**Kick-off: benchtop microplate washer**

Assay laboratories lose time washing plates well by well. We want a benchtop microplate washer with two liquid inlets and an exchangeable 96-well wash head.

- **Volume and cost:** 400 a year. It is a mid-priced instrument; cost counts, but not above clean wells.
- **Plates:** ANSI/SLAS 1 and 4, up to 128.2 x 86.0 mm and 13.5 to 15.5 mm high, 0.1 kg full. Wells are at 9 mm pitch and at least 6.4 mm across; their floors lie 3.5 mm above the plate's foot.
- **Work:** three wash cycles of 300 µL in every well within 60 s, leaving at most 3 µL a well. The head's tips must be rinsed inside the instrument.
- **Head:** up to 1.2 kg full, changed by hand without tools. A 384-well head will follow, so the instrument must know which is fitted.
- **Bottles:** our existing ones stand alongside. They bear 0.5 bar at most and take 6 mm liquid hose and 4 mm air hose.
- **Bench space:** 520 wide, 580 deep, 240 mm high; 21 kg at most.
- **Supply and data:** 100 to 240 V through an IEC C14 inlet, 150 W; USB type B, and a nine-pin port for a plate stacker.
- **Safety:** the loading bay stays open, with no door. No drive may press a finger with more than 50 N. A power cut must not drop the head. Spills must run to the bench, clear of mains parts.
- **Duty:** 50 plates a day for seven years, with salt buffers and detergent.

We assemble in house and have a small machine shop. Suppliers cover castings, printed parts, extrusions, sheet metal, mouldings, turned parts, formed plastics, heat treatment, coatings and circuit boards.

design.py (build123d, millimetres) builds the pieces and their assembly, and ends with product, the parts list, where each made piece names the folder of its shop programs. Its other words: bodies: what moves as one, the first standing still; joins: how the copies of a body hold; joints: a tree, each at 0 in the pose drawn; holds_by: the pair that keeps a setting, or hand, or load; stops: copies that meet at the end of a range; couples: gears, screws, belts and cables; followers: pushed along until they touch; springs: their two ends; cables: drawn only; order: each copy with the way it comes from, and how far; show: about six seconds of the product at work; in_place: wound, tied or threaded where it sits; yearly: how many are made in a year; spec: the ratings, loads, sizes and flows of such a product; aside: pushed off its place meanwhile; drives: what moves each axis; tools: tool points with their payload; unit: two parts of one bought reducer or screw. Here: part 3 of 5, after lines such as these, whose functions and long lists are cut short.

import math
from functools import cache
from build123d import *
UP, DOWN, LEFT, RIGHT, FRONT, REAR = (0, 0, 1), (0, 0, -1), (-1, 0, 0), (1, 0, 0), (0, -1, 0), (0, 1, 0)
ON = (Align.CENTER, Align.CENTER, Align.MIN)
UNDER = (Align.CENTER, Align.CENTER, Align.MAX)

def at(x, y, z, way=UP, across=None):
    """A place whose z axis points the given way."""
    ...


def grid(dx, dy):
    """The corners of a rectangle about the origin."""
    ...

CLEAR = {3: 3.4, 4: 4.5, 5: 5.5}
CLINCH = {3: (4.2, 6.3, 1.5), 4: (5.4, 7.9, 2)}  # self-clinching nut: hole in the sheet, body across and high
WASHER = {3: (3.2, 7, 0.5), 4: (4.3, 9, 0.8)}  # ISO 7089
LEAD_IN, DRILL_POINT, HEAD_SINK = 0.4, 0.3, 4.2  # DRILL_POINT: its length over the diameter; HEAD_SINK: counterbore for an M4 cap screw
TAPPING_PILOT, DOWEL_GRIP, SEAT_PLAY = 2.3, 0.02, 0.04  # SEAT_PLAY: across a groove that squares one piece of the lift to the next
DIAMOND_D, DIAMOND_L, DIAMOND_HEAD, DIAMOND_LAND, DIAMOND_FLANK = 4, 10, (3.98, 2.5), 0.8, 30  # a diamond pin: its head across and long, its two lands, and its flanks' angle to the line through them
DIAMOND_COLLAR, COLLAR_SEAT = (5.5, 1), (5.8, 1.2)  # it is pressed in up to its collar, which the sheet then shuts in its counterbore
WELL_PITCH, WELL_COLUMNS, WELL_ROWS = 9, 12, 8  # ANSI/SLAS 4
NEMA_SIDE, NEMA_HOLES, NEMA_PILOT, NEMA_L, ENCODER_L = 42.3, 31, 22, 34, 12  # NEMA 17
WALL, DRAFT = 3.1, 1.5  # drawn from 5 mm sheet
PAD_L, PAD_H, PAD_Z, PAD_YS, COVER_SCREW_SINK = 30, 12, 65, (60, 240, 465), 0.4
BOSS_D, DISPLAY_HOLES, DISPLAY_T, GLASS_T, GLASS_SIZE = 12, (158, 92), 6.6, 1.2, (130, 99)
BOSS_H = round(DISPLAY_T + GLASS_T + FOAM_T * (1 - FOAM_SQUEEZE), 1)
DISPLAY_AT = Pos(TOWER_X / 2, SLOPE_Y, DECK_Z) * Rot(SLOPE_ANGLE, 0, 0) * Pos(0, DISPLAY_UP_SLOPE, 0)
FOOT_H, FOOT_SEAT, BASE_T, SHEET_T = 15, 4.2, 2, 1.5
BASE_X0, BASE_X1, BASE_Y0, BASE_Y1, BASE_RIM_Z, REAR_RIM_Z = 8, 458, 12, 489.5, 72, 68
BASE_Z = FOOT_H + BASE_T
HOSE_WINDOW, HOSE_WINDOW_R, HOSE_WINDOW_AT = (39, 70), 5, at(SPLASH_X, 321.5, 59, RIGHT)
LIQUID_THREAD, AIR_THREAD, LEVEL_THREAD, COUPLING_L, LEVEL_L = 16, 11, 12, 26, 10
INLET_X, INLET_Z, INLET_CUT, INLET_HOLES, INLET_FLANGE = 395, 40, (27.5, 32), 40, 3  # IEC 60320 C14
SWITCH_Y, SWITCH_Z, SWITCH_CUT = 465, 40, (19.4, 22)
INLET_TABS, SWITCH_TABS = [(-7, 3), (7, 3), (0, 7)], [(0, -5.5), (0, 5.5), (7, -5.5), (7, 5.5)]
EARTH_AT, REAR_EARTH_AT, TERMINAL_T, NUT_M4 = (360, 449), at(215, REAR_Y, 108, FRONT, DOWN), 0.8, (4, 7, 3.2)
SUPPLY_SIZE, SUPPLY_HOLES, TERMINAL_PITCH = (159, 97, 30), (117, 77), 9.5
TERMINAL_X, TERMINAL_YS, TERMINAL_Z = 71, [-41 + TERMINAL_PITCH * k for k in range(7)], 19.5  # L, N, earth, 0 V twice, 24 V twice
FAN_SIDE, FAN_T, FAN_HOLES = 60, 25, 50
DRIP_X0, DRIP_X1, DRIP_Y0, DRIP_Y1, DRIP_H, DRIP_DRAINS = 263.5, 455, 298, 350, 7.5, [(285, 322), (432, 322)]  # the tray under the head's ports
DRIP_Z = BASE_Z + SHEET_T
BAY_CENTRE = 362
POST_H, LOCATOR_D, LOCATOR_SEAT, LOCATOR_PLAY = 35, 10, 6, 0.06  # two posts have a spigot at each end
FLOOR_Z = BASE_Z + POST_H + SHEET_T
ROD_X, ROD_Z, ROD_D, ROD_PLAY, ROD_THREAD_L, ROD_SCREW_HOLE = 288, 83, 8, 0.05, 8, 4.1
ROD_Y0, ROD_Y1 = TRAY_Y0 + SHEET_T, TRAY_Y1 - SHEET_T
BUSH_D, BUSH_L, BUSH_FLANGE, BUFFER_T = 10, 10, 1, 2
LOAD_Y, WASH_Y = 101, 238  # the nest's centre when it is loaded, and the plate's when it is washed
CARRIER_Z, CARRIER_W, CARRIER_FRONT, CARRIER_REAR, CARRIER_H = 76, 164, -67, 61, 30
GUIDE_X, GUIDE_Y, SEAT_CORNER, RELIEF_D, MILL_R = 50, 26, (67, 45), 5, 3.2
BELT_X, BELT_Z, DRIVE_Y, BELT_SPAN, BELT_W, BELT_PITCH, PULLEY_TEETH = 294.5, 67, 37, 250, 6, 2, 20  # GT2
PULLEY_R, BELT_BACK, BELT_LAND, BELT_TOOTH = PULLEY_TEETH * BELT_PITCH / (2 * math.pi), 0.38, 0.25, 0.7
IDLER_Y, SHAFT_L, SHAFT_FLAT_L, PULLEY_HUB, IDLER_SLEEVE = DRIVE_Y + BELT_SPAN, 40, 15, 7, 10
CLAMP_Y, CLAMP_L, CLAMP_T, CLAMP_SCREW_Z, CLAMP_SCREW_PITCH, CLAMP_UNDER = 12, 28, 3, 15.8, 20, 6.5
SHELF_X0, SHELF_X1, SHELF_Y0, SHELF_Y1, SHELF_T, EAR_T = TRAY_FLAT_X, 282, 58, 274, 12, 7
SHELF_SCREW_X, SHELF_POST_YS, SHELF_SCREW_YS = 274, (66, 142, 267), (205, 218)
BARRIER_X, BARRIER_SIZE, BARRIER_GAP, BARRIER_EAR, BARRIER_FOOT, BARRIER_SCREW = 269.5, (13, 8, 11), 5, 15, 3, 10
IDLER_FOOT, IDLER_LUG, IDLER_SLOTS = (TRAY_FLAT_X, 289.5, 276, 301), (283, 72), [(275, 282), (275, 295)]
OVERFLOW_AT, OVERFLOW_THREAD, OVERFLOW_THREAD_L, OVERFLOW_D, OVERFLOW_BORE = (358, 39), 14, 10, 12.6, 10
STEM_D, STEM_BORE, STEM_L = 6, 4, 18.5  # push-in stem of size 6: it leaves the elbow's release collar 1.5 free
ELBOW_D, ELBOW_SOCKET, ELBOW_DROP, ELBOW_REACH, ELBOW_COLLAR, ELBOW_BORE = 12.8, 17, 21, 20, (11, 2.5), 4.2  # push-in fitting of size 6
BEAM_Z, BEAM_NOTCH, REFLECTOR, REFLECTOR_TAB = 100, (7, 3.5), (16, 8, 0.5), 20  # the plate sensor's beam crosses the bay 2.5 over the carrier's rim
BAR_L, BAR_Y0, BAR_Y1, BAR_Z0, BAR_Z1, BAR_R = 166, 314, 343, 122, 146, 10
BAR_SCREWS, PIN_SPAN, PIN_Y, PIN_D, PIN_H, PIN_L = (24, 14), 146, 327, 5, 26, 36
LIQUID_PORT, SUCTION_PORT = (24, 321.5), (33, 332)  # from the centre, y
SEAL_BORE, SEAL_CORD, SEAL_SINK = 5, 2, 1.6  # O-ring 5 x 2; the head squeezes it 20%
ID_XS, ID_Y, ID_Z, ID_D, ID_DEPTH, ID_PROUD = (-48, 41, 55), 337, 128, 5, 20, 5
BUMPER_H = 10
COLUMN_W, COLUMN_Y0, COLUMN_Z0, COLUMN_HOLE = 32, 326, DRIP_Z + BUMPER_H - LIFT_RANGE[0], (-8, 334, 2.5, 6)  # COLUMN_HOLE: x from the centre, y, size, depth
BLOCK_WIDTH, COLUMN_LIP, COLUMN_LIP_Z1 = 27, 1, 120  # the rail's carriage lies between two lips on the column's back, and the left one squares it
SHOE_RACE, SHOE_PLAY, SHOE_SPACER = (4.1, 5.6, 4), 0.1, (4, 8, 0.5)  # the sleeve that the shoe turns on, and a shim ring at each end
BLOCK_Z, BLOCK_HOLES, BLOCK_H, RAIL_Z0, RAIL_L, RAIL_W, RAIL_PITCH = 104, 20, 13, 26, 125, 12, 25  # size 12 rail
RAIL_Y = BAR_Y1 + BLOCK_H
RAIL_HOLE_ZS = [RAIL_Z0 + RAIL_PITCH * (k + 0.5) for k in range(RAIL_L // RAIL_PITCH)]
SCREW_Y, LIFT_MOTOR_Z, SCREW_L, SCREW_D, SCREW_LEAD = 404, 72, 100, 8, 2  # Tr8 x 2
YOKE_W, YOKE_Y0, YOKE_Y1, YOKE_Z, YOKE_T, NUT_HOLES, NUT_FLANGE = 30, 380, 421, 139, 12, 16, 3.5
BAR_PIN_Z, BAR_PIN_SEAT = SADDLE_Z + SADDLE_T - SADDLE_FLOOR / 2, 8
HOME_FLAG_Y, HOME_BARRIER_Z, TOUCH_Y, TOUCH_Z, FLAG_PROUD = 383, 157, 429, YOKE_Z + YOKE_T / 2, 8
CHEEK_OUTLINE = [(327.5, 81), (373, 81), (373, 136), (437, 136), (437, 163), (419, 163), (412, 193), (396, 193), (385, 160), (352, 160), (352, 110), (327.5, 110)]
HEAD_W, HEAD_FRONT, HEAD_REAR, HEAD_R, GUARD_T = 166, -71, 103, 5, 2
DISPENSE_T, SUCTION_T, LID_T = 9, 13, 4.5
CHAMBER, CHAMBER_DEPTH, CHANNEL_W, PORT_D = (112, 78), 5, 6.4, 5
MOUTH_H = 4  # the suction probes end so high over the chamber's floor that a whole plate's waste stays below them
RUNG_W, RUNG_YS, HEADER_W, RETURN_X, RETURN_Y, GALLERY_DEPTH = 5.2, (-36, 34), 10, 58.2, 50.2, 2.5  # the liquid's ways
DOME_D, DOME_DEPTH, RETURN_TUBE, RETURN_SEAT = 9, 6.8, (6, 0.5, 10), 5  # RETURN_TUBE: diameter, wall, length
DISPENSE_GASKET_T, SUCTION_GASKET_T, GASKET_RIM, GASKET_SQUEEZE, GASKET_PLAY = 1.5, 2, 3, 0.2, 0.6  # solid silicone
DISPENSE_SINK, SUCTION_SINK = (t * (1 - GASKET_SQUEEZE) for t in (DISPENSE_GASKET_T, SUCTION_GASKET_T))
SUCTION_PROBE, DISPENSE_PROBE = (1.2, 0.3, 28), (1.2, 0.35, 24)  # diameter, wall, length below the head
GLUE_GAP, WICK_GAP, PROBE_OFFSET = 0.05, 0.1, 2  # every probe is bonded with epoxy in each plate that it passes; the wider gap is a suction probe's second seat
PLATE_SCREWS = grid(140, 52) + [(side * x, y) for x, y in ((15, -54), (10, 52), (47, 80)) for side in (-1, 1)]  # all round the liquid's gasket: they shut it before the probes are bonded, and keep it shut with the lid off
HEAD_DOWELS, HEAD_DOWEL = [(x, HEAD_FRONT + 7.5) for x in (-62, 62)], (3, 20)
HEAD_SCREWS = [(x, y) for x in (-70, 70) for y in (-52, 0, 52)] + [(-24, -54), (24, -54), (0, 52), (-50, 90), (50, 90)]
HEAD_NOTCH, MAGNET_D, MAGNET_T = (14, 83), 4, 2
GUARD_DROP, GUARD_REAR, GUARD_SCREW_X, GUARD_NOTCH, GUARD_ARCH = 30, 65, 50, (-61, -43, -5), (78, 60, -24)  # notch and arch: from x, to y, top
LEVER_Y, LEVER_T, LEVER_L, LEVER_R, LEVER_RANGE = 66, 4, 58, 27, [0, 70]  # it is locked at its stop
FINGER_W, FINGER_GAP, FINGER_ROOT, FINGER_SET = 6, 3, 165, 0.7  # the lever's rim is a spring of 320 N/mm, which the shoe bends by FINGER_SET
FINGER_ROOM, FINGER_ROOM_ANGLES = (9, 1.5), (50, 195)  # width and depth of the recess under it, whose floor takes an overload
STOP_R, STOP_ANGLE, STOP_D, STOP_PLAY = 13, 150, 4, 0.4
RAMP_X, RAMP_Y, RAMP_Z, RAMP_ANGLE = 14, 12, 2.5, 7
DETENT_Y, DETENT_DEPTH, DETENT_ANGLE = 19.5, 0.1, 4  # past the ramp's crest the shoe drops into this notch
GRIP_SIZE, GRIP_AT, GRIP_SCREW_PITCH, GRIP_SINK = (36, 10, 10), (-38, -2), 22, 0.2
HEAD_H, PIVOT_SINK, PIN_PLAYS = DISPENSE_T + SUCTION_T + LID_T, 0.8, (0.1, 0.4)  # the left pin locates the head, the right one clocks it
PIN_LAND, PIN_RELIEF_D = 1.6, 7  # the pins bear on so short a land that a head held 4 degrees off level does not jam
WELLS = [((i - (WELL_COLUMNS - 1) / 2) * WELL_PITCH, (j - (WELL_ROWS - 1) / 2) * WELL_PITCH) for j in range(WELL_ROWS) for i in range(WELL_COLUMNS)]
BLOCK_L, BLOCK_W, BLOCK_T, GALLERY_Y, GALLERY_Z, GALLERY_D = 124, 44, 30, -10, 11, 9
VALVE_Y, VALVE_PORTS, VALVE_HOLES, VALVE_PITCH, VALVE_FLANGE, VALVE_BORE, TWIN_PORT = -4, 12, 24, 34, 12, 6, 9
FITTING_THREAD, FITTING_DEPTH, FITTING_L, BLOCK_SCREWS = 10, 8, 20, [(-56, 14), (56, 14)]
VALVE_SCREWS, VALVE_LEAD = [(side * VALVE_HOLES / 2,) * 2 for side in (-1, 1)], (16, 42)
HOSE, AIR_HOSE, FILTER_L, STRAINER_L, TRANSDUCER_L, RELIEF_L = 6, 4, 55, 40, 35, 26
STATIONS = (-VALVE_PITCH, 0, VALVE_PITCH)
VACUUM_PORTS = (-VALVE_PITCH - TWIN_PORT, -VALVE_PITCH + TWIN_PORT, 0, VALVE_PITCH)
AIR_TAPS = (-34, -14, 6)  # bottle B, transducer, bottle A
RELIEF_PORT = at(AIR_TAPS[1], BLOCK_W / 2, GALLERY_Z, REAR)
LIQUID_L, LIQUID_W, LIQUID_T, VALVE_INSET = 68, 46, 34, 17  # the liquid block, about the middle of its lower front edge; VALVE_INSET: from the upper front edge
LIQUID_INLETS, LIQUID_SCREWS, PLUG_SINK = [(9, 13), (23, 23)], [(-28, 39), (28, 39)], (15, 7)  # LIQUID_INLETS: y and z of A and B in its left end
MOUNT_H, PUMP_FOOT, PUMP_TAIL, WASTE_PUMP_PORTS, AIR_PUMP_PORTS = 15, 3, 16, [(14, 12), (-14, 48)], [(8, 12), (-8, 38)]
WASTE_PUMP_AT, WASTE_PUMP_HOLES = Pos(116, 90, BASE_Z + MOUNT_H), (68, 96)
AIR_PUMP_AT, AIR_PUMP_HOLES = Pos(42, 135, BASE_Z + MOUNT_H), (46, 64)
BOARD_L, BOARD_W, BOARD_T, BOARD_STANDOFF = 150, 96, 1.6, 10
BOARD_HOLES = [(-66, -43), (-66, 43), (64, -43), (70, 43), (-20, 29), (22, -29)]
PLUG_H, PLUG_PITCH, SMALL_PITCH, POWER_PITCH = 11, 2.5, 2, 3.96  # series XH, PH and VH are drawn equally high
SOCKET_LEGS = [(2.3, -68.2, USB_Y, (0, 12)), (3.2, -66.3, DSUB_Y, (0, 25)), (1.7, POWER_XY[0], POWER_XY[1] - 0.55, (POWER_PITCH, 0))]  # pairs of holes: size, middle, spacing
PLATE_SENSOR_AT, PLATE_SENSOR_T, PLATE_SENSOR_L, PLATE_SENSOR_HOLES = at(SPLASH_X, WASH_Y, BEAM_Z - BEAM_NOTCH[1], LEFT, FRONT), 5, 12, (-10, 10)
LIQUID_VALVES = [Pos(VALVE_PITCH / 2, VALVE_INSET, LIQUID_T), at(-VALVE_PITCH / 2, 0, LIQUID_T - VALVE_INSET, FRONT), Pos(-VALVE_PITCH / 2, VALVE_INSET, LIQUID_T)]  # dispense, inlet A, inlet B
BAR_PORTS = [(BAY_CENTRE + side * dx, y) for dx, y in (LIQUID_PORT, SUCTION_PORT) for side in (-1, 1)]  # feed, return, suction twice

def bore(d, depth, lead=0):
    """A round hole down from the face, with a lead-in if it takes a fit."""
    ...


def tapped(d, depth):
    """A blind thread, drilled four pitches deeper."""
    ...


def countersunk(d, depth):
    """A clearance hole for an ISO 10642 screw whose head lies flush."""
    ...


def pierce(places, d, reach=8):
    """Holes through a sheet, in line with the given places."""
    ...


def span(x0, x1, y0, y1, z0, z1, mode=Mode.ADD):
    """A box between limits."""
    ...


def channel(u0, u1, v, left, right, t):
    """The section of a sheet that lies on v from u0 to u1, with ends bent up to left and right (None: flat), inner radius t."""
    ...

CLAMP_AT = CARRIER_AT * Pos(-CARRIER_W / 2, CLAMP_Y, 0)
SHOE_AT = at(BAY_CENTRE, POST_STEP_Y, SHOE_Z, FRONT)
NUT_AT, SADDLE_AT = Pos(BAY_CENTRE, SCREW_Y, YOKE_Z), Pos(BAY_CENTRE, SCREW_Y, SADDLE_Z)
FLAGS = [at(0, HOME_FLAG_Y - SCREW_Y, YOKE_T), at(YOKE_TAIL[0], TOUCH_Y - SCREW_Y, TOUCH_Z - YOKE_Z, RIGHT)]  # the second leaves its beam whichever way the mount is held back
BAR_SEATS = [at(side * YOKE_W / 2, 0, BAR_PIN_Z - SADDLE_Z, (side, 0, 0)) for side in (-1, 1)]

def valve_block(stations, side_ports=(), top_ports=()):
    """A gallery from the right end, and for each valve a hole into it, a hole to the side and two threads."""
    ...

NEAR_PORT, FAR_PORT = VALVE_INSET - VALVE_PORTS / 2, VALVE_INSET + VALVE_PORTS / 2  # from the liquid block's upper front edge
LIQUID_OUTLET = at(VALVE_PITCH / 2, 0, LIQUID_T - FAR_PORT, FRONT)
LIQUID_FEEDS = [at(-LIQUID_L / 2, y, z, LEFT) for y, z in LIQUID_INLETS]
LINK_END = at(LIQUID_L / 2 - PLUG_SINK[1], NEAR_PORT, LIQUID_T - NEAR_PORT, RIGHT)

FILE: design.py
def make_liquid_manifold():
    """The inlet valves face each other round an edge, so their outlets meet 8 behind their seats; both liquids sweep the whole link to the dispense valve."""
    dispense, *inlets = LIQUID_VALVES
    past = 1  # each hole ends so far beyond the axis of the one that it meets
    with BuildPart() as block:
        span(-LIQUID_L / 2, LIQUID_L / 2, 0, LIQUID_W, 0, LIQUID_T)
        for valve, side, depth in ((dispense, -1, NEAR_PORT), (dispense, 1, FAR_PORT), *[(inlet, side, NEAR_PORT) for inlet in inlets for side in (-1, 1)]):
            with Locations(valve * Pos(0, side * VALVE_PORTS / 2)):
                bore(VALVE_BORE, depth + past)
        with Locations(LINK_END):  # the plug is sunk until its tip is flush with the dispense valve's hole
            bore(VALVE_BORE, LINK_END.position.X + VALVE_PITCH / 2 + past)
            tapped(FITTING_THREAD, FITTING_DEPTH)
            with Locations((0, 0, PLUG_SINK[1])):
                bore(*PLUG_SINK)
        for places, depth in (([LIQUID_OUTLET], FAR_PORT), (LIQUID_FEEDS, (LIQUID_L - VALVE_PITCH) / 2)):
            with Locations(*places):
                bore(VALVE_BORE + 1, depth + past)
                tapped(FITTING_THREAD, FITTING_DEPTH)
        with Locations(*LIQUID_VALVES), Locations(*VALVE_SCREWS):
            tapped(3, 9.5)
        with Locations(*[(x, y, LIQUID_T) for x, y in LIQUID_SCREWS]):
            bore(CLEAR[4], LIQUID_T)
            bore(WASHER[4][1] + 0.5, LIQUID_T - BLOCK_T)
    return block.part


def make_vacuum_manifold():
    return valve_block(STATIONS, VACUUM_PORTS)


def make_air_manifold():
    with BuildPart() as block:
        add(valve_block(STATIONS[2:], top_ports=AIR_TAPS))
        with Locations(RELIEF_PORT):
            bore(VALVE_BORE + 1, BLOCK_W / 2 - GALLERY_Y)
            tapped(FITTING_THREAD, FITTING_DEPTH)
    return block.part


# ---- Wash head
HEAD_LIQUID, HEAD_SUCTION = ([(side * x, y - WASH_Y) for side in (-1, 1)] for x, y in (LIQUID_PORT, SUCTION_PORT))
DISPENSE_SPOTS = [(x, y - PROBE_OFFSET) for x, y in WELLS]


def head_outline(rim):
    """A layer of the head, rim wider at the front and sides, with its notch for the lock post."""
    with BuildSketch() as outline:
        with Locations((0, HEAD_REAR)):
            RectangleRounded(HEAD_W + 2 * rim, HEAD_REAR - HEAD_FRONT + rim, HEAD_R + rim, align=(Align.CENTER, Align.MAX))
        with Locations((0, HEAD_NOTCH[1])):
            RectangleRounded(HEAD_NOTCH[0], 40, MILL_R, align=(Align.CENTER, Align.MIN), mode=Mode.SUBTRACT)
    return outline.sketch


def chamber_outline(margin=0):
    """The suction chamber over the probes, and a channel from it to each port."""
    with BuildSketch() as outline:
        RectangleRounded(CHAMBER[0] + 2 * margin, CHAMBER[1] + 2 * margin, 4 + margin)
        for x, y in HEAD_SUCTION:
            with Locations((x, y / 2)):
                SlotCenterToCenter(y, CHANNEL_W + 2 * margin, rotation=90)
    return outline.sketch


RUNG_XS = sorted({x for x, y in WELLS})
RETURN_PORT = HEAD_LIQUID[1]

def wet_outline(margin=0):
    """All that the liquid's ways cover, from the feed port round to the dome over the return port."""
    half, left, front = CHANNEL_W / 2, RUNG_XS[0] - RUNG_W / 2, RUNG_YS[0] - CHANNEL_W
    with BuildSketch() as outline:
        for x0, y1 in ((left, RUNG_YS[1] + HEADER_W), (RETURN_PORT[0] - half, RETURN_Y + half)):
            with Locations((x0 - margin, front - margin)):
                RectangleRounded(RETURN_X + half - x0 + 2 * margin, y1 - front + 2 * margin, half + margin, align=Align.MIN)
        for x, y in HEAD_LIQUID:
            with Locations((x, y / 2)):
                SlotCenterToCenter(y, CHANNEL_W + 2 * margin, rotation=90)
        with Locations(RETURN_PORT):
            Circle(DOME_D / 2 + margin)
    return outline.sketch


def gallery_outline():
    """Priming runs from the feed through the rear header, forward along a rung over each column of probes, and back round the right side: no way ends blind."""
    half, length = CHANNEL_W / 2, RUNG_YS[1] - RUNG_YS[0]
    edge, rear = RUNG_XS[-1] + RUNG_W / 2, RUNG_YS[1] + HEADER_W
    with BuildSketch() as galleries:
        add(wet_outline())
        with Locations((0, sum(RUNG_YS) / 2)), GridLocations(WELL_PITCH, 1, WELL_COLUMNS - 1, 1):
            RectangleRounded(WELL_PITCH - RUNG_W, length, 1.5, mode=Mode.SUBTRACT)
        with BuildSketch(mode=Mode.SUBTRACT) as land:  # between the feed side and the return
            Polygon((edge, RUNG_YS[0]), (RETURN_X - half, RUNG_YS[0]), (RETURN_X - half, RETURN_Y - half), (RETURN_PORT[0] - half, RETURN_Y - half),
                    (RETURN_PORT[0] - half, rear), (edge, rear), align=None)
            fillet(land.vertices().filter_by(lambda v: math.dist((v.X, v.Y), (edge, rear)) < 0.1), half)
            with Locations((RETURN_PORT[0], RETURN_Y)):
                Rectangle(half, half, align=Align.MAX)
                Circle(half, mode=Mode.SUBTRACT)
    return galleries.sketch


def dispense_gasket_outline(margin=0):
    """The liquid's ways with a rim, and an eye round each suction port."""
    with BuildSketch() as outline:
        add(wet_outline(GASKET_RIM + GASKET_PLAY + margin))
        for liquid, suction in zip(HEAD_LIQUID, HEAD_SUCTION):
            SlotArc(Edge.make_line(liquid, suction), PORT_D + 2 * (GASKET_RIM + GASKET_PLAY / 2 + margin))
    return outline.sketch


PIN_HOLES = [(side * PIN_SPAN / 2, PIN_Y - WASH_Y) for side in (-1, 1)]
DOWEL_SCREWS = [at(x, HEAD_FRONT, z, FRONT) for z in (DISPENSE_T / 2, DISPENSE_T + SUCTION_T / 2) for x, y in HEAD_DOWELS]


def make_dispense_plate():  # the suction probes tie it to the suction plate for good: the liquid's ways are cleaned by flushing
    with BuildPart() as plate:
        extrude(head_outline(0), DISPENSE_T)
        with BuildSketch(), Locations(*[(x, HEAD_REAR) for x, y in PIN_HOLES]):  # the head comes forward off its pins once it is 17 up
            SlotCenterToCenter(2 * (HEAD_REAR - PIN_HOLES[0][1]), PIN_RELIEF_D, rotation=90)
        extrude(amount=DISPENSE_T, mode=Mode.SUBTRACT)
        with Locations((0, 0, DISPENSE_T)):
            for spots, d in ((WELLS, SUCTION_PROBE[0] + WICK_GAP), (DISPENSE_SPOTS, DISPENSE_PROBE[0] + GLUE_GAP), (HEAD_LIQUID + HEAD_SUCTION, PORT_D),
                             (HEAD_SCREWS + PLATE_SCREWS, 3), (HEAD_DOWELS, HEAD_DOWEL[0] + DOWEL_GRIP)):
                with Locations(*spots):
                    bore(d, DISPENSE_T)
            with Locations(RETURN_PORT):
                bore(RETURN_TUBE[0] + 2 * GLUE_GAP, RETURN_SEAT)
        with Locations(at(ID_XS[2], ID_Y - WASH_Y, 0, DOWN)):  # the magnet's place tells the head's type
            bore(MAGNET_D + 0.1, MAGNET_T)
        with Locations(*[at(side * GUARD_SCREW_X, HEAD_FRONT, DISPENSE_T / 2, FRONT) for side in (-1, 1)]):
            tapped(3, 7)
        with Locations(*DOWEL_SCREWS[:2]):
            tapped(3, HEAD_DOWELS[0][1] - HEAD_FRONT)
    return plate.part


def make_suction_plate():  # the suction chamber is in its top, the liquid's ways in its underside
    with BuildPart() as plate:
        extrude(head_outline(GUARD_T), SUCTION_T)
        for outline, depth in ((chamber_outline(GASKET_RIM + 1.5 * GASKET_PLAY), SUCTION_SINK), (chamber_outline(), CHAMBER_DEPTH)):
            with BuildSketch(Plane.XY.offset(SUCTION_T)):
                add(outline)
            extrude(amount=-depth, mode=Mode.SUBTRACT)
        with Locations(at(*RETURN_PORT, 0, DOWN, FRONT)):
            bore(DOME_D, DOME_DEPTH)
        with BuildSketch():  # the gasket's seat; the lands between the rungs bear on the dispense plate
            add(dispense_gasket_outline(GASKET_PLAY / 2))
            add(wet_outline(), mode=Mode.SUBTRACT)
        extrude(amount=DISPENSE_SINK, mode=Mode.SUBTRACT)
        extrude(gallery_outline(), GALLERY_DEPTH, dir=UP, mode=Mode.SUBTRACT)
        with Locations((0, 0, SUCTION_T)):
            for spots, d in ((WELLS, SUCTION_PROBE[0] + GLUE_GAP), (HEAD_SUCTION, PORT_D), (HEAD_SCREWS, CLEAR[3]), ([(0, LEVER_Y)], 4)):
                with Locations(*spots):
                    bore(d, SUCTION_T)
            with Locations(*PLATE_SCREWS):
                countersunk(3, SUCTION_T)
            with Locations(*PIN_HOLES):
                bore(PIN_RELIEF_D, SUCTION_T - PIN_LAND)
            with Locations((0, LEVER_Y)):  # seat of the lever's shoulder screw
                bore(5.1, PIVOT_SINK)
        for (x, y), play in zip(PIN_HOLES, PIN_PLAYS):
            with Locations(at(x, y, 0, DOWN)):
                bore(PIN_D + play, PIN_LAND, LEAD_IN)
        with Locations(*[at(x, y, 0, DOWN) for x, y in HEAD_DOWELS]):
            bore(HEAD_DOWEL[0] + DOWEL_GRIP, SUCTION_T, LEAD_IN)
        with Locations(*[screw * Pos(0, -DISPENSE_T, GUARD_T) for screw in DOWEL_SCREWS[2:]]):
            tapped(3, HEAD_DOWELS[0][1] - HEAD_FRONT + GUARD_T)
    return plate.part


def make_head_lid():
    with BuildPart() as lid:
        extrude(head_outline(GUARD_T), LID_T)
        with Locations((0, 0, LID_T)):
            with Locations(*HEAD_SCREWS):
                countersunk(3, LID_T)
            for spots, d in ((PIN_HOLES, PIN_RELIEF_D), ([(0, LEVER_Y)], 5.1)):
                with Locations(*spots):
                    bore(d, LID_T)
        with BuildSketch():  # the lever's stop pin runs in this slot
            play = math.degrees(STOP_PLAY / 2 / STOP_R)
            SlotArc(CenterArc((0, LEVER_Y), STOP_R, STOP_ANGLE + LEVER_RANGE[0] + play, LEVER_RANGE[1] - LEVER_RANGE[0] - 2 * play, mode=Mode.PRIVATE), STOP_D + STOP_PLAY)
        extrude(amount=LID_T, mode=Mode.SUBTRACT)
        with BuildSketch(Plane.XY.offset(LID_T)):  # room for the lever's spring finger
            first, last = FINGER_ROOM_ANGLES
            SlotArc(CenterArc((0, LEVER_Y), LEVER_R - FINGER_W / 2, first, last - first, mode=Mode.PRIVATE), FINGER_ROOM[0])
        extrude(amount=-FINGER_ROOM[1], mode=Mode.SUBTRACT)
    return lid.part


def make_dispense_gasket():  # a frame round the liquid's ways, squeezed all along; no probe passes it
    with BuildPart() as gasket:
        with BuildSketch():
            add(dispense_gasket_outline())
            add(wet_outline(GASKET_PLAY), mode=Mode.SUBTRACT)
            with Locations(*HEAD_SUCTION):
                Circle((PORT_D + GASKET_PLAY) / 2, mode=Mode.SUBTRACT)
        extrude(amount=DISPENSE_GASKET_T)
    return gasket.part


def make_suction_gasket():
    with BuildPart() as gasket:
        with BuildSketch():
            add(chamber_outline(GASKET_RIM + GASKET_PLAY))
            add(chamber_outline(GASKET_PLAY), mode=Mode.SUBTRACT)
        extrude(amount=SUCTION_GASKET_T)
    return gasket.part


SUCTION_PROBE_L = SUCTION_PROBE[2] + DISPENSE_T + SUCTION_T - CHAMBER_DEPTH + MOUTH_H
DISPENSE_PROBE_L = DISPENSE_PROBE[2] + DISPENSE_T + 0.5


def probe(d, wall, length):
    with BuildPart() as tube:
        Cylinder(d / 2, length, align=ON)
        Hole(d / 2 - wall)
    return tube.part


def make_suction_probe():
    return probe(*SUCTION_PROBE[:2], SUCTION_PROBE_L)


def make_dispense_probe():
    return probe(*DISPENSE_PROBE[:2], DISPENSE_PROBE_L)


def make_return_tube():  # its mouth, in the dome, is the highest point of the liquid's ways: priming draws the air off there
    return probe(*RETURN_TUBE)


def make_probe_guard():
    half, front = HEAD_W / 2 + GUARD_T, HEAD_FRONT - GUARD_T
    (notch_x, notch_y, notch_z), (arch_x, arch_y, arch_z) = GUARD_NOTCH, GUARD_ARCH
    with BuildPart() as guard:
        with BuildSketch(Plane.XY.offset(-GUARD_DROP)):
            add(channel(-half, half, front, GUARD_REAR, GUARD_REAR, GUARD_T))
        extrude(amount=GUARD_DROP + DISPENSE_T)
        span(-half - 1, notch_x, front - 1, notch_y, -GUARD_DROP, notch_z, Mode.SUBTRACT)  # clears the rod and the carrier's lug
        for x0, x1 in ((-half, -arch_x), (arch_x, half)):  # the sides arch over the sensor rail and the glide rail, and end in a foot
            span(x0, x1, front, arch_y, -GUARD_DROP, arch_z, Mode.SUBTRACT)
        pierce([at(side * GUARD_SCREW_X, front, DISPENSE_T / 2, FRONT) for side in (-1, 1)], CLEAR[3])
    return guard.part


STOP_AT = Rot(0, 0, STOP_ANGLE) * Pos(STOP_R, 0, LEVER_T)
GRIP_SCREWS = [at(GRIP_AT[0] + side * GRIP_SCREW_PITCH / 2, GRIP_AT[1], GRIP_SINK, DOWN) for side in (-1, 1)]


def lever_outline():
    with BuildSketch() as flat:
        Circle(LEVER_R)
        with Locations((RAMP_X, -9)):
            Rectangle(2 * LEVER_R, 2 * LEVER_R, align=(Align.MAX, Align.MIN), mode=Mode.INTERSECT)
        with Locations((-LEVER_L / 2, GRIP_AT[1])):
            SlotOverall(LEVER_L, 14)
        SlotArc(CenterArc((0, 0), LEVER_R - FINGER_W - FINGER_GAP / 2, 0, FINGER_ROOT, mode=Mode.PRIVATE), FINGER_GAP, mode=Mode.SUBTRACT)  # frees the finger
        Circle(2.65, mode=Mode.SUBTRACT)
    return flat.sketch


def make_lock_lever():
    with BuildPart() as lever:
        extrude(lever_outline(), LEVER_T)
        with Locations(Pos(RAMP_X, RAMP_Y, RAMP_Z) * Rot(0, RAMP_ANGLE, 0)):
            Box(2 * LEVER_R, LEVER_R, LEVER_T, align=(Align.CENTER, Align.MIN, Align.MIN), mode=Mode.SUBTRACT)
        with BuildSketch(Plane.XZ.offset(-DETENT_Y)):
            flank = DETENT_DEPTH / math.tan(math.radians(DETENT_ANGLE))
            Polygon((0, LEVER_T - DETENT_DEPTH), (flank, LEVER_T), (-flank, LEVER_T), align=None)
        extrude(amount=-LEVER_R, mode=Mode.SUBTRACT)
        with Locations(STOP_AT):
            bore(STOP_D - DOWEL_GRIP, LEVER_T)
        with Locations(*GRIP_SCREWS), Locations((0, 0, GRIP_SINK)):  # their heads lie under the face that slides on the lid
            bore(CLEAR[3], LEVER_T, 1.85)
    return lever.part


def make_lever_grip():
    with BuildPart() as grip:
        with BuildSketch():
            SlotOverall(*GRIP_SIZE[:2])
        extrude(amount=GRIP_SIZE[2])
        with Locations(*[at(side * GRIP_SCREW_PITCH / 2, 0, 0, DOWN) for side in (-1, 1)]):
            tapped(3, 7.1)
    return grip.part


def make_main_board():
    with BuildPart() as board:
        with BuildSketch():
            RectangleRounded(BOARD_L, BOARD_W, 2)
            with Locations(*BOARD_HOLES):
                Circle(1.6, mode=Mode.SUBTRACT)
            for d, x, y, (dx, dy) in SOCKET_LEGS:
                with Locations((x - dx / 2, y - dy / 2), (x + dx / 2, y + dy / 2)):
                    Circle(d / 2, mode=Mode.SUBTRACT)
        extrude(amount=BOARD_T)
    return board.part


# ---- Standard fasteners
def hexagon(flats, z, height, mode=Mode.ADD):
    """A hexagonal prism from z; it is added to the piece that is being built, or cut from it."""
    with BuildPart(mode=Mode.PRIVATE) as prism:
        with BuildSketch(Plane.XY.offset(z)):
            RegularPolygon(flats / 2, 6, major_radius=False)
        extrude(amount=height)
    add(prism.part, mode=mode)


def screw(d, length, head, key, socket):
    """A screw from the outline of its head, radius and height from the shank outward."""
    tip = 0.12 * d
    with BuildPart() as body:
        with BuildSketch(Plane.XZ):
            Polygon((0, -length), (d / 2 - tip, -length), (d / 2, tip - length), *head, (0, head[-1][1]), align=None)
        revolve(axis=Axis.Z)
        hexagon(key, head[-1][1], -socket, Mode.SUBTRACT)
    return body.part


@cache
def make_cap_screw(d, length):  # ISO 4762
    r = {3: 2.75, 4: 3.5}[d]
    return screw(d, length, [(d / 2, 0), (r, 0), (r, 0.9 * d), (0.9 * r, d)], {3: 2.5, 4: 3}[d], 0.55 * d)


@cache
def make_button_screw(d, length):  # ISO 7380
    r, h = 0.95 * d, 0.55 * d
    return screw(d, length, [(d / 2, 0), (r, 0), (r, 0.15 * h), (0.9 * r, 0.4 * h), (0.7 * r, 0.75 * h), (0.44 * r, h)], {3: 2, 4: 2.5}[d], 0.6 * h)


@cache
def make_flat_screw(d, length):  # ISO 10642
    return screw(d, length, [(d / 2, -0.62 * d), (1.12 * d, 0)], {3: 2, 4: 2.5, 5: 3}[d], 0.44 * d)


@cache
def make_tapping_screw(length):  # 2.9 across
    with BuildPart() as body:
        with BuildSketch(Plane.XZ):
            Polygon((0, -length), (0.3, -length), (1.45, 2.3 - length), (1.45, 0), (2.75, 0), (2.75, 1.4), (1.8, 2.4), (0, 2.4), align=None)
        revolve(axis=Axis.Z)
        with Locations((0, 0, 2.4)):
            for turn in (0, 90):
                Box(2.8, 0.6, 1.3, rotation=(0, 0, turn), align=UNDER, mode=Mode.SUBTRACT)
    return body.part


@cache
def make_set_screw(length):  # ISO 4026 M3
    return screw(3, length, [(1.5, 0)], 1.5, 2)


@cache
def make_shoulder_screw(length):  # shoulder 5, M4
    return screw(4, length + 8, [(2, -length), (2.5, -length), (2.5, 0), (4.5, 0), (4.5, 3.6), (4.1, 4)], 3, 2.4)


@cache
def make_dowel(d, length):  # ISO 2338
    with BuildPart() as dowel:
        Cylinder(d / 2, length, align=ON)
        chamfer(dowel.edges().filter_by(GeomType.CIRCLE), 0.1 * d)
    return dowel.part


def make_diamond_pin(d, length):  # its head bears on two lands along y only, so its hole may lie 0.09 nearer to the round dowel's or further off
    head_d, head_l = DIAMOND_HEAD
    waist = DIAMOND_LAND / 2 + head_d / 2 * math.tan(math.radians(DIAMOND_FLANK))
    with BuildPart() as pin:
        Cylinder(head_d / 2, length, align=ON)
        Cylinder(d / 2, length - head_l, align=ON)
        ends = pin.edges().filter_by(GeomType.CIRCLE).sort_by(Axis.Z)
        chamfer([ends[0], ends[-1]], 0.1 * d)
        with Locations((0, 0, length - head_l)):
            Cylinder(DIAMOND_COLLAR[0] / 2, DIAMOND_COLLAR[1], align=UNDER)
        with BuildSketch(Plane.XY.offset(length)):
            Circle(d)
            Polygon(*[(side * x, side * y) for side in (-1, 1) for x, y in ((DIAMOND_LAND / 2, -head_d / 2), (waist, 0), (DIAMOND_LAND / 2, head_d / 2))], align=None, mode=Mode.SUBTRACT)
        extrude(amount=-head_l, mode=Mode.SUBTRACT)
    return pin.part


@cache
def make_ring(inner, outer, height):
    """A washer, sleeve or buffer."""
    with BuildPart() as ring:
        Cylinder(outer / 2, height, align=ON)
        Hole(inner / 2)
    return ring.part


@cache
def make_nut(d, flats, height):
    with BuildPart() as nut:
        hexagon(flats, 0, height)
        Hole(d / 2)
    return nut.part


@cache
def make_lock_nut():  # ISO 10511 M4
    with BuildPart() as nut:
        add(make_nut(*NUT_M4))
        with Locations((0, 0, NUT_M4[2])):
            Cone(3.3, 2.8, 1.8, align=ON)
        Hole(2)
    return nut.part


@cache
def make_clinch_nut(d):
    shank, body, height = CLINCH[d]
    with BuildPart() as nut:
        Cylinder(body / 2, height, align=ON)
        Cylinder(shank / 2, 0.9, align=UNDER)
        Hole(d / 2)
    return nut.part


def make_port_seal():  # O-ring; the head's seating face squeezes it from above
    with BuildPart() as seal:
        Torus((SEAL_BORE + SEAL_CORD) / 2, SEAL_CORD / 2)
    return seal.part


def make_earth_stud():  # clinch stud M4 x 12
    with BuildPart() as stud:
        Cylinder(2, 12, align=ON)
        chamfer(stud.edges().group_by(Axis.Z)[-1], 0.45)
    return stud.part


def make_ring_terminal():
    with BuildPart() as terminal:
        with BuildSketch():
            Circle(4)
            Rectangle(10, 3.4, align=(Align.MIN, Align.CENTER))
            Circle(2.15, mode=Mode.SUBTRACT)
        extrude(amount=TERMINAL_T)
        with Locations(at(8, 0, 2.2, RIGHT)):
            Cylinder(2.2, 10, align=ON)
    return terminal.part


def make_floor_post():  # hexagon standoff M4 x 35
    with BuildPart() as post:
        hexagon(7, 0, POST_H)
        with Locations(at(0, 0, 0, DOWN), at(0, 0, POST_H)):
            bore(4, 10)
    return post.part


def make_foot():
    with BuildPart() as foot:
        Cone(8.5, 10, FOOT_H, align=UNDER)
        fillet(foot.edges().group_by(Axis.Z)[0], 1.5)
        Hole(2.15)
        with Locations((0, 0, -FOOT_SEAT)):
            bore(9, FOOT_H)
    return foot.part


def make_lift_bumper():  # adhesive foot 10 x 10
    with BuildPart() as bumper:
        Cone(4.2, 5, BUMPER_H, align=UNDER)
    return bumper.part


@cache
def make_grommet(hole, inner, flange, lip):
    with BuildPart() as grommet:
        Cylinder(hole / 2, SHEET_T, align=ON)
        with Locations((0, 0, -lip), (0, 0, SHEET_T)):
            Cylinder(flange / 2, lip, align=ON)
        Hole(inner / 2)
    return grommet.part


def make_edge_trim():  # a rubber channel round the hose window
    with BuildPart() as trim:
        for z, height, rim, mode in ((0, SHEET_T, 0, Mode.ADD), (-1, 1, 2.5, Mode.ADD), (SHEET_T, 1, 2.5, Mode.ADD), (-1, SHEET_T + 2, -1, Mode.SUBTRACT)):
            with BuildSketch(Plane.XY.offset(z)):
                RectangleRounded(HOSE_WINDOW[0] + 2 * rim, HOSE_WINDOW[1] + 2 * rim, HOSE_WINDOW_R + rim)
            extrude(amount=height, mode=mode)
    return trim.part


def make_pump_mount():  # rubber buffer 15 x 15 M4
    with BuildPart() as mount:
        Cylinder(7.5, MOUNT_H, align=ON)
        with Locations(at(0, 0, 0, DOWN), at(0, 0, MOUNT_H)):
            Cylinder(2, 10, align=ON)
    return mount.part


# ---- Bought drive parts
@cache
def make_stepper(shaft):
    """NEMA 17 case with its encoder behind; the leads leave at -y."""
    with BuildPart() as case:
        Box(NEMA_SIDE, NEMA_SIDE, NEMA_L, align=UNDER)
        chamfer(case.edges().filter_by(Axis.Z), 4.5)
        Cylinder(NEMA_PILOT / 2, 2, align=ON)
        with Locations((0, 0, -NEMA_L)):
            Cylinder(15, ENCODER_L, align=UNDER)
        span(-8, 8, -NEMA_SIDE / 2, 0, -NEMA_L - ENCODER_L, -NEMA_L)
        with Locations((0, 0, 2)):
            bore(shaft + 0.2, 9)
        with Locations(*grid(NEMA_HOLES, NEMA_HOLES)):
            bore(3, 4.5)
    return case.part


def make_motor_shaft():
    with BuildPart() as shaft:
        with Locations((0, 0, -6.8)):
            Cylinder(2.5, SHAFT_L + 6.8, align=ON)
        chamfer(shaft.edges().group_by(Axis.Z)[-1], 0.3)
        span(2, 3, -3, 3, SHAFT_L - SHAFT_FLAT_L, SHAFT_L, Mode.SUBTRACT)  # the flat ends short of the bush
    return shaft.part


def make_lead_screw():
    with BuildPart() as spindle:
        with Locations((0, 0, -6.8)):
            Cylinder(SCREW_D / 2, SCREW_L + 6.8, align=ON)
        chamfer(spindle.edges().group_by(Axis.Z)[-1], 0.8)
    return spindle.part


def make_lead_nut():
    with BuildPart() as nut:
        Cylinder(11, NUT_FLANGE, align=UNDER)
        with Locations((0, 0, -5)):
            Cylinder(5.1, 15, align=ON)
        Hole(SCREW_D / 2 + 0.05)
        with PolarLocations(NUT_HOLES / 2, 4):
            bore(3.5, NUT_FLANGE)
    return nut.part


def rail_section(play):
    """The size 12 rail across, with its two ball tracks."""
    half = [(RAIL_W / 2 + play, -play), (RAIL_W / 2 + play, 3.6), (5 + play, 4.6), (5 + play, 5.4), (RAIL_W / 2 + play, 6.4), (RAIL_W / 2 + play, 8 + play)]
    return half + [(-y, z) for y, z in half[::-1]]


def make_profile_rail():
    with BuildPart() as rail:
        with BuildSketch(Plane.YZ):
            Polygon(*rail_section(0), align=None)
        extrude(amount=RAIL_L)
        with Locations(*[(z - RAIL_Z0, 0, 8) for z in RAIL_HOLE_ZS]):
            CounterBoreHole(1.75, 3, 4.5)
    return rail.part


def make_rail_carriage():
    with BuildPart() as carriage:
        span(-16.2, 16.2, -BLOCK_WIDTH / 2, BLOCK_WIDTH / 2, 3, BLOCK_H)
        span(-22.7, 22.7, -13.1, 13.1, 3, BLOCK_H - 0.5)
        with BuildSketch(Plane.YZ):
            Polygon(*rail_section(0.15), align=None)
        extrude(amount=25, both=True, mode=Mode.SUBTRACT)
        with Locations(*[(x, y, BLOCK_H) for x, y in grid(BLOCK_HOLES, BLOCK_HOLES)]):
            bore(3, 3.5)
    return carriage.part


@cache
def make_pulley(hub):
    """GT2, 20 teeth, between flanges; z = 0 is the middle of the belt."""
    with BuildPart() as pulley:
        with BuildSketch():
            Circle(PULLEY_R - BELT_LAND)
            with PolarLocations(PULLEY_R - BELT_LAND, PULLEY_TEETH):
                Rectangle(2 * BELT_TOOTH + 0.1, 1.3, mode=Mode.SUBTRACT)
        extrude(amount=3.5, both=True)
        with Locations((0, 0, 3.5), (0, 0, -4.5)):
            Cylinder(8, 1, align=ON)
        if hub:
            with Locations((0, 0, -4.5)):
                Cylinder(8, hub, align=UNDER)
            with Locations(at(8, 0, -4.5 - hub / 2, RIGHT)):
                bore(3, 8)
        Hole(2.5 if hub else 2.53)
    return pulley.part


def make_belt():
    def point(s, h):
        """What lies s along the pitch line from the top of the drive pulley, and h outside it."""
        half = BELT_SPAN + math.pi * PULLEY_R
        side, s = (1, s) if s < half else (-1, s - half)
        turn = max(s - BELT_SPAN, 0) / PULLEY_R
        return BELT_SPAN / 2 + side * (min(s, BELT_SPAN) - BELT_SPAN / 2 + (PULLEY_R + h) * math.sin(turn)), side * (PULLEY_R + h) * math.cos(turn)

    tooth = [(-0.55, -BELT_LAND), (-0.3, -BELT_LAND - BELT_TOOTH), (0.3, -BELT_LAND - BELT_TOOTH), (0.55, -BELT_LAND)]
    teeth = 2 * BELT_SPAN // BELT_PITCH + PULLEY_TEETH
    with BuildPart() as belt:
        with BuildSketch():
            with Locations((BELT_SPAN / 2, 0)):
                SlotCenterToCenter(BELT_SPAN, 2 * (PULLEY_R + BELT_BACK))
            Polygon(*[point((k * BELT_PITCH + u) % (teeth * BELT_PITCH), h) for k in range(teeth) for u, h in tooth][::-1], align=None, mode=Mode.SUBTRACT)
        extrude(amount=BELT_W / 2, both=True)
    return belt.part


@cache
def make_bush(inner, outer, length, flange):
    with BuildPart() as bush:
        Cylinder(outer / 2, length - BUSH_FLANGE, align=UNDER)
        chamfer(bush.edges().group_by(Axis.Z)[0], LEAD_IN)
        Cylinder(flange / 2, BUSH_FLANGE, align=ON)
        Hole(inner / 2)
    return bush.part


# ---- Bought sensors
def make_light_barrier():
    """A fork on a peg; its lead leaves at the end of the ear."""
    width, length, height = BARRIER_SIZE
    with BuildPart() as barrier:
        Box(width, length, height, align=ON)
        span(-4, 4, -BARRIER_EAR, 0, 0, BARRIER_FOOT)
        span(-BARRIER_GAP / 2, BARRIER_GAP / 2, -length / 2, length / 2, BARRIER_FOOT, height, Mode.SUBTRACT)
        Cylinder(1, SHEET_T, align=UNDER)
        with Locations((0, -BARRIER_SCREW, BARRIER_FOOT)):
            bore(3.2, BARRIER_FOOT)
    return barrier.part


def make_plate_sensor():  # sends and receives through one lens; a plate in the nest dims the beam on its way to the reflector and back
    with BuildPart() as sensor:
        span(-14, 14, -3.5, 5.5, 0, PLATE_SENSOR_T)
        span(-6, 6, -3.5, 5.5, 0, PLATE_SENSOR_L)
        with Locations(*[(x, 0, PLATE_SENSOR_T) for x in PLATE_SENSOR_HOLES]):
            bore(3.2, PLATE_SENSOR_T)
        with Locations(at(0, BEAM_NOTCH[1], 0, DOWN)):
            bore(3, 0.5)
    return sensor.part


def make_reflector():
    with BuildPart() as reflector:
        Box(*REFLECTOR, align=ON)
    return reflector.part


def make_head_sensor():
    with BuildPart() as sensor:
        with Locations((0, 0, -ID_DEPTH)):
            Cylinder(ID_D / 2, ID_DEPTH + ID_PROUD, align=ON)
    return sensor.part


def make_transducer():
    with BuildPart() as transducer:
        hexagon(14, 0, 6)
        Cylinder(FITTING_THREAD / 2, FITTING_DEPTH - 1, align=UNDER)
        with Locations((0, 0, 6)):
            Cylinder(7, TRANSDUCER_L - 6, align=ON)
        bore(3, FITTING_DEPTH)
    return transducer.part


# ---- Bought fluid parts
def barb(hose, length):
    """A hose tail along +z at the places that are current, its last 9 mm barbed."""
    Cylinder(hose / 2, length - 9, align=ON)
    with Locations(*[(0, 0, length - 4.5 * k) for k in (1, 2)]):
        Cone(hose / 2 + 0.5, hose / 2 - 0.1, 4.5, align=ON)


@cache
def make_hose_barb(hose):  # M10 x 1
    with BuildPart() as fitting:
        hexagon(12, 0, 5)
        Cylinder(FITTING_THREAD / 2, FITTING_DEPTH - 1, align=UNDER)
        barb(hose, FITTING_L)
        Hole(hose / 2 - 0.75)
    return fitting.part


def make_gallery_plug():  # DIN 908 M10 x 1
    return screw(FITTING_THREAD, FITTING_DEPTH - 1, [(5, 0), (7, 0), (7, 3)], 5, 5)


def make_filter(hose, length):  # M10 x 1 to a hose tail
    with BuildPart() as housing:
        hexagon(12, 0, 5)
        Cylinder(FITTING_THREAD / 2, FITTING_DEPTH - 1, align=UNDER)
        with Locations((0, 0, 5)):
            Cylinder(10, length - 19, align=ON)
        barb(hose, length)
        Hole(hose / 2 - 0.75)
    return housing.part


def make_relief_valve():  # M10 x 1; it blows off through the holes in its cap
    with BuildPart() as valve:
        hexagon(14, 0, 6)
        Cylinder(FITTING_THREAD / 2, FITTING_DEPTH - 1, align=UNDER)
        Cylinder(6.5, RELIEF_L, align=ON)
        chamfer(valve.edges().group_by(Axis.Z)[-1], 1)
        bore(VALVE_BORE - 1, FITTING_DEPTH)
        with Locations((0, 0, RELIEF_L)), PolarLocations(3.5, 4):
            bore(2.5, 4)
    return valve.part


def make_elbow():
    """A push-in socket from above, and a hose tail along +x."""
    with BuildPart() as elbow:
        Sphere(ELBOW_D / 2)
        Cylinder(ELBOW_D / 2, ELBOW_DROP - ELBOW_COLLAR[1], align=ON)
        Cylinder(ELBOW_COLLAR[0] / 2, ELBOW_DROP, align=ON)
        with Locations(at(0, 0, 0, RIGHT)):
            barb(HOSE, ELBOW_REACH)
            Cylinder(HOSE / 2 - 0.75, ELBOW_REACH, align=ON, mode=Mode.SUBTRACT)
        with Locations((0, 0, ELBOW_DROP)):
            bore(STEM_D - 0.09, ELBOW_SOCKET, LEAD_IN)
            bore(ELBOW_BORE, ELBOW_DROP + 2.5)
    return elbow.part


@cache
def make_coupling(thread, flats, hose):
    """A quick coupling through a panel: its mouth outside at +z, its hose tail inside."""
    with BuildPart() as coupling:
        hexagon(flats, 0, 4)
        with Locations((0, 0, -10)):
            Cylinder(thread / 2, 20, align=ON)
        with Locations(at(0, 0, 0, DOWN)):
            barb(hose, COUPLING_L)
        Hole(hose / 2 - 0.75)
        with Locations((0, 0, 10)):
            bore(thread - 5, 12, LEAD_IN)
    return coupling.part


def make_level_socket():  # GX12, two pins
    with BuildPart() as socket:
        Cylinder(7.5, 2, align=ON)
        with Locations((0, 0, -LEVEL_L)):
            Cylinder(LEVEL_THREAD / 2, LEVEL_L + 9, align=ON)
        with Locations((0, 0, 9)):
            bore(9.6, 8)
            with Locations((0, 4.8, 0)):
                Box(2.2, 1.2, 8, align=UNDER, mode=Mode.SUBTRACT)
        with Locations((-2.7, 0, 1), (2.7, 0, 1)):
            Cylinder(0.5, 6, align=ON)
    return socket.part


def make_valve():
    """A two-way solenoid valve on a flange; its lead leaves at +y."""
    with BuildPart() as valve:
        with BuildSketch():
            RectangleRounded(30, 30, 2)
        extrude(amount=VALVE_FLANGE)
        Cylinder(13, VALVE_LEAD[1] + 10, align=ON)
        fillet(valve.edges().group_by(Axis.Z)[-1], 2)
        span(-4, 4, 0, VALVE_LEAD[0], VALVE_LEAD[1] - 4, VALVE_LEAD[1] + 4)
        with Locations(*[(x, y, VALVE_FLANGE) for x, y in VALVE_SCREWS]):
            bore(3.2, VALVE_FLANGE)
        with Locations(*[at(0, side * VALVE_PORTS / 2, 0, DOWN) for side in (-1, 1)]):
            bore(VALVE_BORE, 6)
    return valve.part


def diaphragm_pump(holes, motor_d, height, hose, ports):
    """A motor along y on a foot, with crank case and head at its rear end; the ports are x and z of the hose tails."""
    width, length = holes[0] + 14, holes[1] + 14
    with BuildPart() as pump:
        span(-motor_d / 2, motor_d / 2, length / 10, length / 2, PUMP_FOOT, height)
        fillet(pump.edges().filter_by(Axis.Y).group_by(Axis.Z)[-1], motor_d / 8)
        with BuildSketch():
            RectangleRounded(width, length, 5)
            with Locations(*grid(*holes)):
                Circle(CLEAR[4] / 2, mode=Mode.SUBTRACT)
        extrude(amount=PUMP_FOOT)
        with Locations(at(0, length / 10, PUMP_FOOT + motor_d / 2 + 1, FRONT)):
            Cylinder(motor_d / 2, 0.6 * length, align=ON)
        with Locations(*[at(x, length / 2, z, REAR) for x, z in ports]):
            barb(hose, PUMP_TAIL)
            Cylinder(hose / 2 - 0.75, PUMP_TAIL, align=ON, mode=Mode.SUBTRACT)
    return pump.part


def make_waste_pump():
    return diaphragm_pump(WASTE_PUMP_HOLES, 56, 65, HOSE, WASTE_PUMP_PORTS)


def make_air_pump():
    return diaphragm_pump(AIR_PUMP_HOLES, 32, 50, AIR_HOSE, AIR_PUMP_PORTS)


# ---- Bought electrical parts
DISPLAY_SOCKET = at(55, 20, -8.5, RIGHT)


def make_display():
    with BuildPart() as display:
        with BuildSketch():
            RectangleRounded(DISPLAY_HOLES[0] + 12, DISPLAY_HOLES[1] + 14, 3)
            with Locations(*grid(*DISPLAY_HOLES)):
                Circle(1.6, mode=Mode.SUBTRACT)
        extrude(amount=-2)
        Box(144, 105, DISPLAY_T, align=ON)
        span(-50, 62, -30, 35, -6, -2)
        with Locations(DISPLAY_SOCKET):
            add(make_header(4))
    return display.part


def make_touch_glass():
    with BuildPart() as glass:
        Box(*GLASS_SIZE, GLASS_T, align=ON)
    return glass.part


def make_supply():
    length, width, height = SUPPLY_SIZE
    edge = length / 2 - 17
    with BuildPart() as supply:
        span(-length / 2, edge, -width / 2, width / 2, 0, height)
        span(edge, length / 2, -width / 2, width / 2, 0, 1.5)
        span(edge, length / 2 - 2, TERMINAL_YS[0] - 5.5, TERMINAL_YS[-1] + 5.5, 0, TERMINAL_Z - 2.5)
        with Locations((TERMINAL_X - 1, TERMINAL_YS[3], 0)), GridLocations(1, TERMINAL_PITCH, 1, len(TERMINAL_YS) + 1):
            Box(15, 1.5, height - 5, align=ON)
        with Locations(*[(TERMINAL_X, y, TERMINAL_Z) for y in TERMINAL_YS]):
            Cylinder(3.3, 2.5, align=UNDER)
        with Locations((-8.5, 0, height)), GridLocations(8, 1, 15, 1):
            Box(3, 76, 1, align=UNDER, mode=Mode.SUBTRACT)
        with Locations(*[at(x, y, 0, DOWN) for x, y in grid(*SUPPLY_HOLES)]):
            bore(3, 3.5)
    return supply.part

def make_terminal_cover():
    with BuildPart() as cover:
        span(SUPPLY_SIZE[0] / 2 - 17, SUPPLY_SIZE[0] / 2 - 2, TERMINAL_YS[0] - 5.5, TERMINAL_YS[-1] + 5.5, SUPPLY_SIZE[2] - 5, SUPPLY_SIZE[2] - 3.8)
    return cover.part


def make_mains_inlet():  # IEC 60320 C14 with fuse drawer
    with BuildPart() as inlet:
        with BuildSketch():
            RectangleRounded(31, 36, 2)
            with Locations((-INLET_HOLES / 2, 0), (INLET_HOLES / 2, 0)):
                Circle(5)
            make_hull()
        extrude(amount=INLET_FLANGE)
        with BuildSketch():
            RectangleRounded(INLET_CUT[0] - 0.4, INLET_CUT[1] - 0.4, 2.3)
        extrude(amount=-24)
        with BuildSketch(Plane.XY.offset(INLET_FLANGE)), Locations((0, 5)):
            Polygon((-12.3, -8.3), (12.3, -8.3), (12.3, 3.3), (7.3, 8.3), (-7.3, 8.3), (-12.3, 3.3), align=None)
        extrude(amount=-16.5, mode=Mode.SUBTRACT)
        with Locations(*[(x, y, -14) for x, y in INLET_TABS]):
            Box(2, 4, 15.5, align=ON)
        with Locations(*[(x, y, -24) for x, y in INLET_TABS]):
            Box(0.8, 4.8, 8, align=UNDER)
        with Locations(*[(side * INLET_HOLES / 2, 0, INLET_FLANGE) for side in (-1, 1)]):
            countersunk(3, INLET_FLANGE)
        with BuildSketch(Plane.XY.offset(INLET_FLANGE)), Locations((0, -10.2)):
            Rectangle(24, 8)
            Rectangle(23, 7, mode=Mode.SUBTRACT)
        extrude(amount=-1.5, mode=Mode.SUBTRACT)
    return inlet.part


def make_mains_switch():  # two-pole rocker, drawn on
    end = SWITCH_CUT[0] / 2 - 0.25
    with BuildPart() as switch:
        Box(21, 24, 2, align=ON)
        fillet(switch.edges().filter_by(Axis.Z), 1)
        Box(2 * end, SWITCH_CUT[1] - 0.3, 12.5, align=UNDER)
        with BuildSketch(Plane.XZ):
            Polygon((end, -1.4), (end + 0.75, -2.9), (end, -8), align=None)
            mirror(about=Plane.YZ)
        extrude(amount=4.8, both=True)
        with BuildSketch(Plane.XZ):
            Polygon((-8, 2), (8, 2), (8, 2.3), (0, 2.3), (-8, 5.2), align=None)
        extrude(amount=10, both=True)
        with Locations(*[(x, y, -12.5) for x, y in SWITCH_TABS]):
            Box(0.8, 4.8, 7.5, align=UNDER)
    return switch.part


def make_fan():
    with BuildPart() as fan:
        with BuildSketch():
            RectangleRounded(FAN_SIDE, FAN_SIDE, 4)
            with Locations(*grid(FAN_HOLES, FAN_HOLES)):
                Circle(2.15, mode=Mode.SUBTRACT)
        extrude(amount=FAN_T)
        Hole(FAN_SIDE / 2 - 1.5)
        Cylinder(15.5, FAN_T - 0.5, align=ON)
        with PolarLocations(22, 3, start_angle=-90):
            Box(14, 3.8, 3, align=ON)
        with Locations((0, 0, 14)), PolarLocations(20.5, 7):
            Box(12, 0.9, 19, rotation=(40, 0, 0))
    return fan.part


def connector_size(ways, pitch):
    return (ways + 0.96) * pitch, 2.3 * pitch


@cache
def make_header(ways, pitch=PLUG_PITCH):
    """A shrouded board header with a key slot, and a window for the plug's barb."""
    length, width = connector_size(ways, pitch)
    with BuildPart() as header:
        Box(length, width, 7, align=ON)
        span(0.8 - length / 2, length / 2 - 0.8, 0.8 - width / 2, width / 2 - 0.8, 2, 7, Mode.SUBTRACT)
        span(-0.75, 0.75, -width / 2, 0, 3, 7, Mode.SUBTRACT)
        span(-1, 1, 0, width / 2, 3.5, 5.05, Mode.SUBTRACT)
    return header.part


@cache
def make_plug(ways, pitch=PLUG_PITCH):
    length, width = connector_size(ways, pitch)
    with BuildPart() as plug:
        span(0.85 - length / 2, length / 2 - 0.85, 0.85 - width / 2, width / 2 - 0.85, 2, PLUG_H)
        span(-0.65, 0.65, -width / 2, 0, 3.5, PLUG_H)
        with BuildSketch(Plane.YZ):
            Polygon((width / 2 - 0.85, 3.6), (width / 2 - 0.45, 5), (width / 2 - 0.85, 5), align=None)
        extrude(amount=0.8, both=True)
    return plug.part


def make_usb_socket():  # type B; its mouth is at -x
    with BuildPart() as socket:
        span(0, 16.3, -6, 6, 0, 11)
        span(0, 9, -4.2, 4.2, 1.6, 9.4, Mode.SUBTRACT)
        span(0.5, 9, -2.8, 2.8, 3.9, 7.1)
    return socket.part


def make_stacker_socket():  # D-sub, nine pins; its mouth is at -x
    with BuildPart() as socket:
        span(6, 18.5, -15.2, 15.2, 0, 11.5)
        with BuildSketch(Plane.YZ) as shell, Locations((0, 6.25)):
            Trapezoid(17, 8, 80)
            fillet(shell.vertices(), 2)
        extrude(amount=6)
        with Locations(*[at(0, 2.77 * (k / 2 - 2), 4.85 + 2.8 * (k % 2), LEFT) for k in range(9)]):
            bore(1.1, 5)
    return socket.part


def make_head_magnet():
    with BuildPart() as magnet:
        Cylinder(MAGNET_D / 2, MAGNET_T, align=ON)
    return magnet.part


# ---- Where the other copies stand
PADS = [at(x, y, PAD_Z, way, across) for x, way, across in ((BASE_X0, LEFT, FRONT), (BASE_X1, RIGHT, REAR)) for y in PAD_YS]
SCREEN_AT = DISPLAY_AT * Pos(0, 0, -WALL - BOSS_H)
BOSSES = [SCREEN_AT * Pos(x, y) for x, y in grid(*DISPLAY_HOLES)]
INLET_AT, SWITCH_AT = at(INLET_X, BASE_Y1, INLET_Z, REAR, LEFT), at(BASE_X1, SWITCH_Y, SWITCH_Z, RIGHT)
EARTH_STACK = [Pos(*EARTH_AT, BASE_Z + terminals * TERMINAL_T + nuts * NUT_M4[2]) for terminals, nuts in ((0, 0), (1, 0), (1, 1), (2, 1), (3, 1))]
EARTH_TERMINALS = [EARTH_STACK[0], EARTH_STACK[2] * Rot(0, 0, 180), EARTH_STACK[3] * Rot(0, 0, 135), REAR_EARTH_AT]  # the inlet's lies under a nut of its own
EARTH_NUTS = [EARTH_STACK[1], EARTH_STACK[4], REAR_EARTH_AT * Pos(0, 0, TERMINAL_T)]
SHELF_POST_SCREWS = [at(SHELF_SCREW_X, y, FLOOR_Z + SHELF_T) for y in SHELF_POST_YS]
BUSHES = [at(ROD_X, LOAD_Y + y, ROD_Z, way) for y, way in ((CARRIER_FRONT, FRONT), (CARRIER_REAR, REAR))]
BUFFERS = [at(ROD_X, ROD_Y0, ROD_Z, REAR), at(ROD_X, ROD_Y1, ROD_Z, FRONT)]
CLAMP_SCREWS = [CLAMP_AT * at(-CLAMP_T, side * CLAMP_SCREW_PITCH / 2, CLAMP_SCREW_Z, LEFT) for side in (-1, 1)]
PULLEY_AT, IDLER_WHEEL_AT = at(BELT_X, DRIVE_Y, BELT_Z, RIGHT, UP), at(BELT_X, IDLER_Y, BELT_Z, RIGHT)
IDLER_AXLE = at(IDLER_FOOT[1], IDLER_Y, BELT_Z, RIGHT)
DRAINS = [Pos(*OVERFLOW_AT, FLOOR_Z)] + [Pos(x, y, DRIP_Z) for x, y in DRIP_DRAINS]
SHOE_STACK = [SHOE_AT * Pos(0, 0, z) for z in (0, SHOE_SPACER[2], SHOE_SPACER[2] + SHOE_RACE[2], 2 * SHOE_SPACER[2] + SHOE_RACE[2])]
NUT_SCREWS = [NUT_AT * at(0, side * NUT_HOLES / 2, -NUT_FLANGE, DOWN) for side in (-1, 1)]
FLAG_PINS = [NUT_AT * flag * at(0, 0, FLAG_PROUD, DOWN) for flag in FLAGS]
YOKE_BARS = [SADDLE_AT * seat * Pos(0, 0, -BAR_PIN_SEAT) for seat in BAR_SEATS]
CHEEKS = [at(x, *CHEEK_OUTLINE[0], RIGHT) for x in (BAY_CENTRE - COLUMN_W / 2 - SHEET_T, BAY_CENTRE + COLUMN_W / 2)]
ON_COLLAR = Pos(0, 0, DIAMOND_HEAD[1] + DIAMOND_COLLAR[1] - DIAMOND_L - COLLAR_SEAT[1])  # each diamond pin is pressed in with its lands to front and rear
RAIL_AT = at(BAY_CENTRE, RAIL_Y, RAIL_Z0, FRONT, UP)
RAIL_SCREWS = [at(BAY_CENTRE, RAIL_Y - 3.5, z, FRONT) for z in RAIL_HOLE_ZS]
HEAD_SENSORS = [at(BAY_CENTRE + x, ID_Y, BAR_Z0, DOWN) for x in ID_XS]
PORT_SEATS = [Pos(x, y, BAR_Z1 - SEAL_SINK) for x, y in BAR_PORTS]
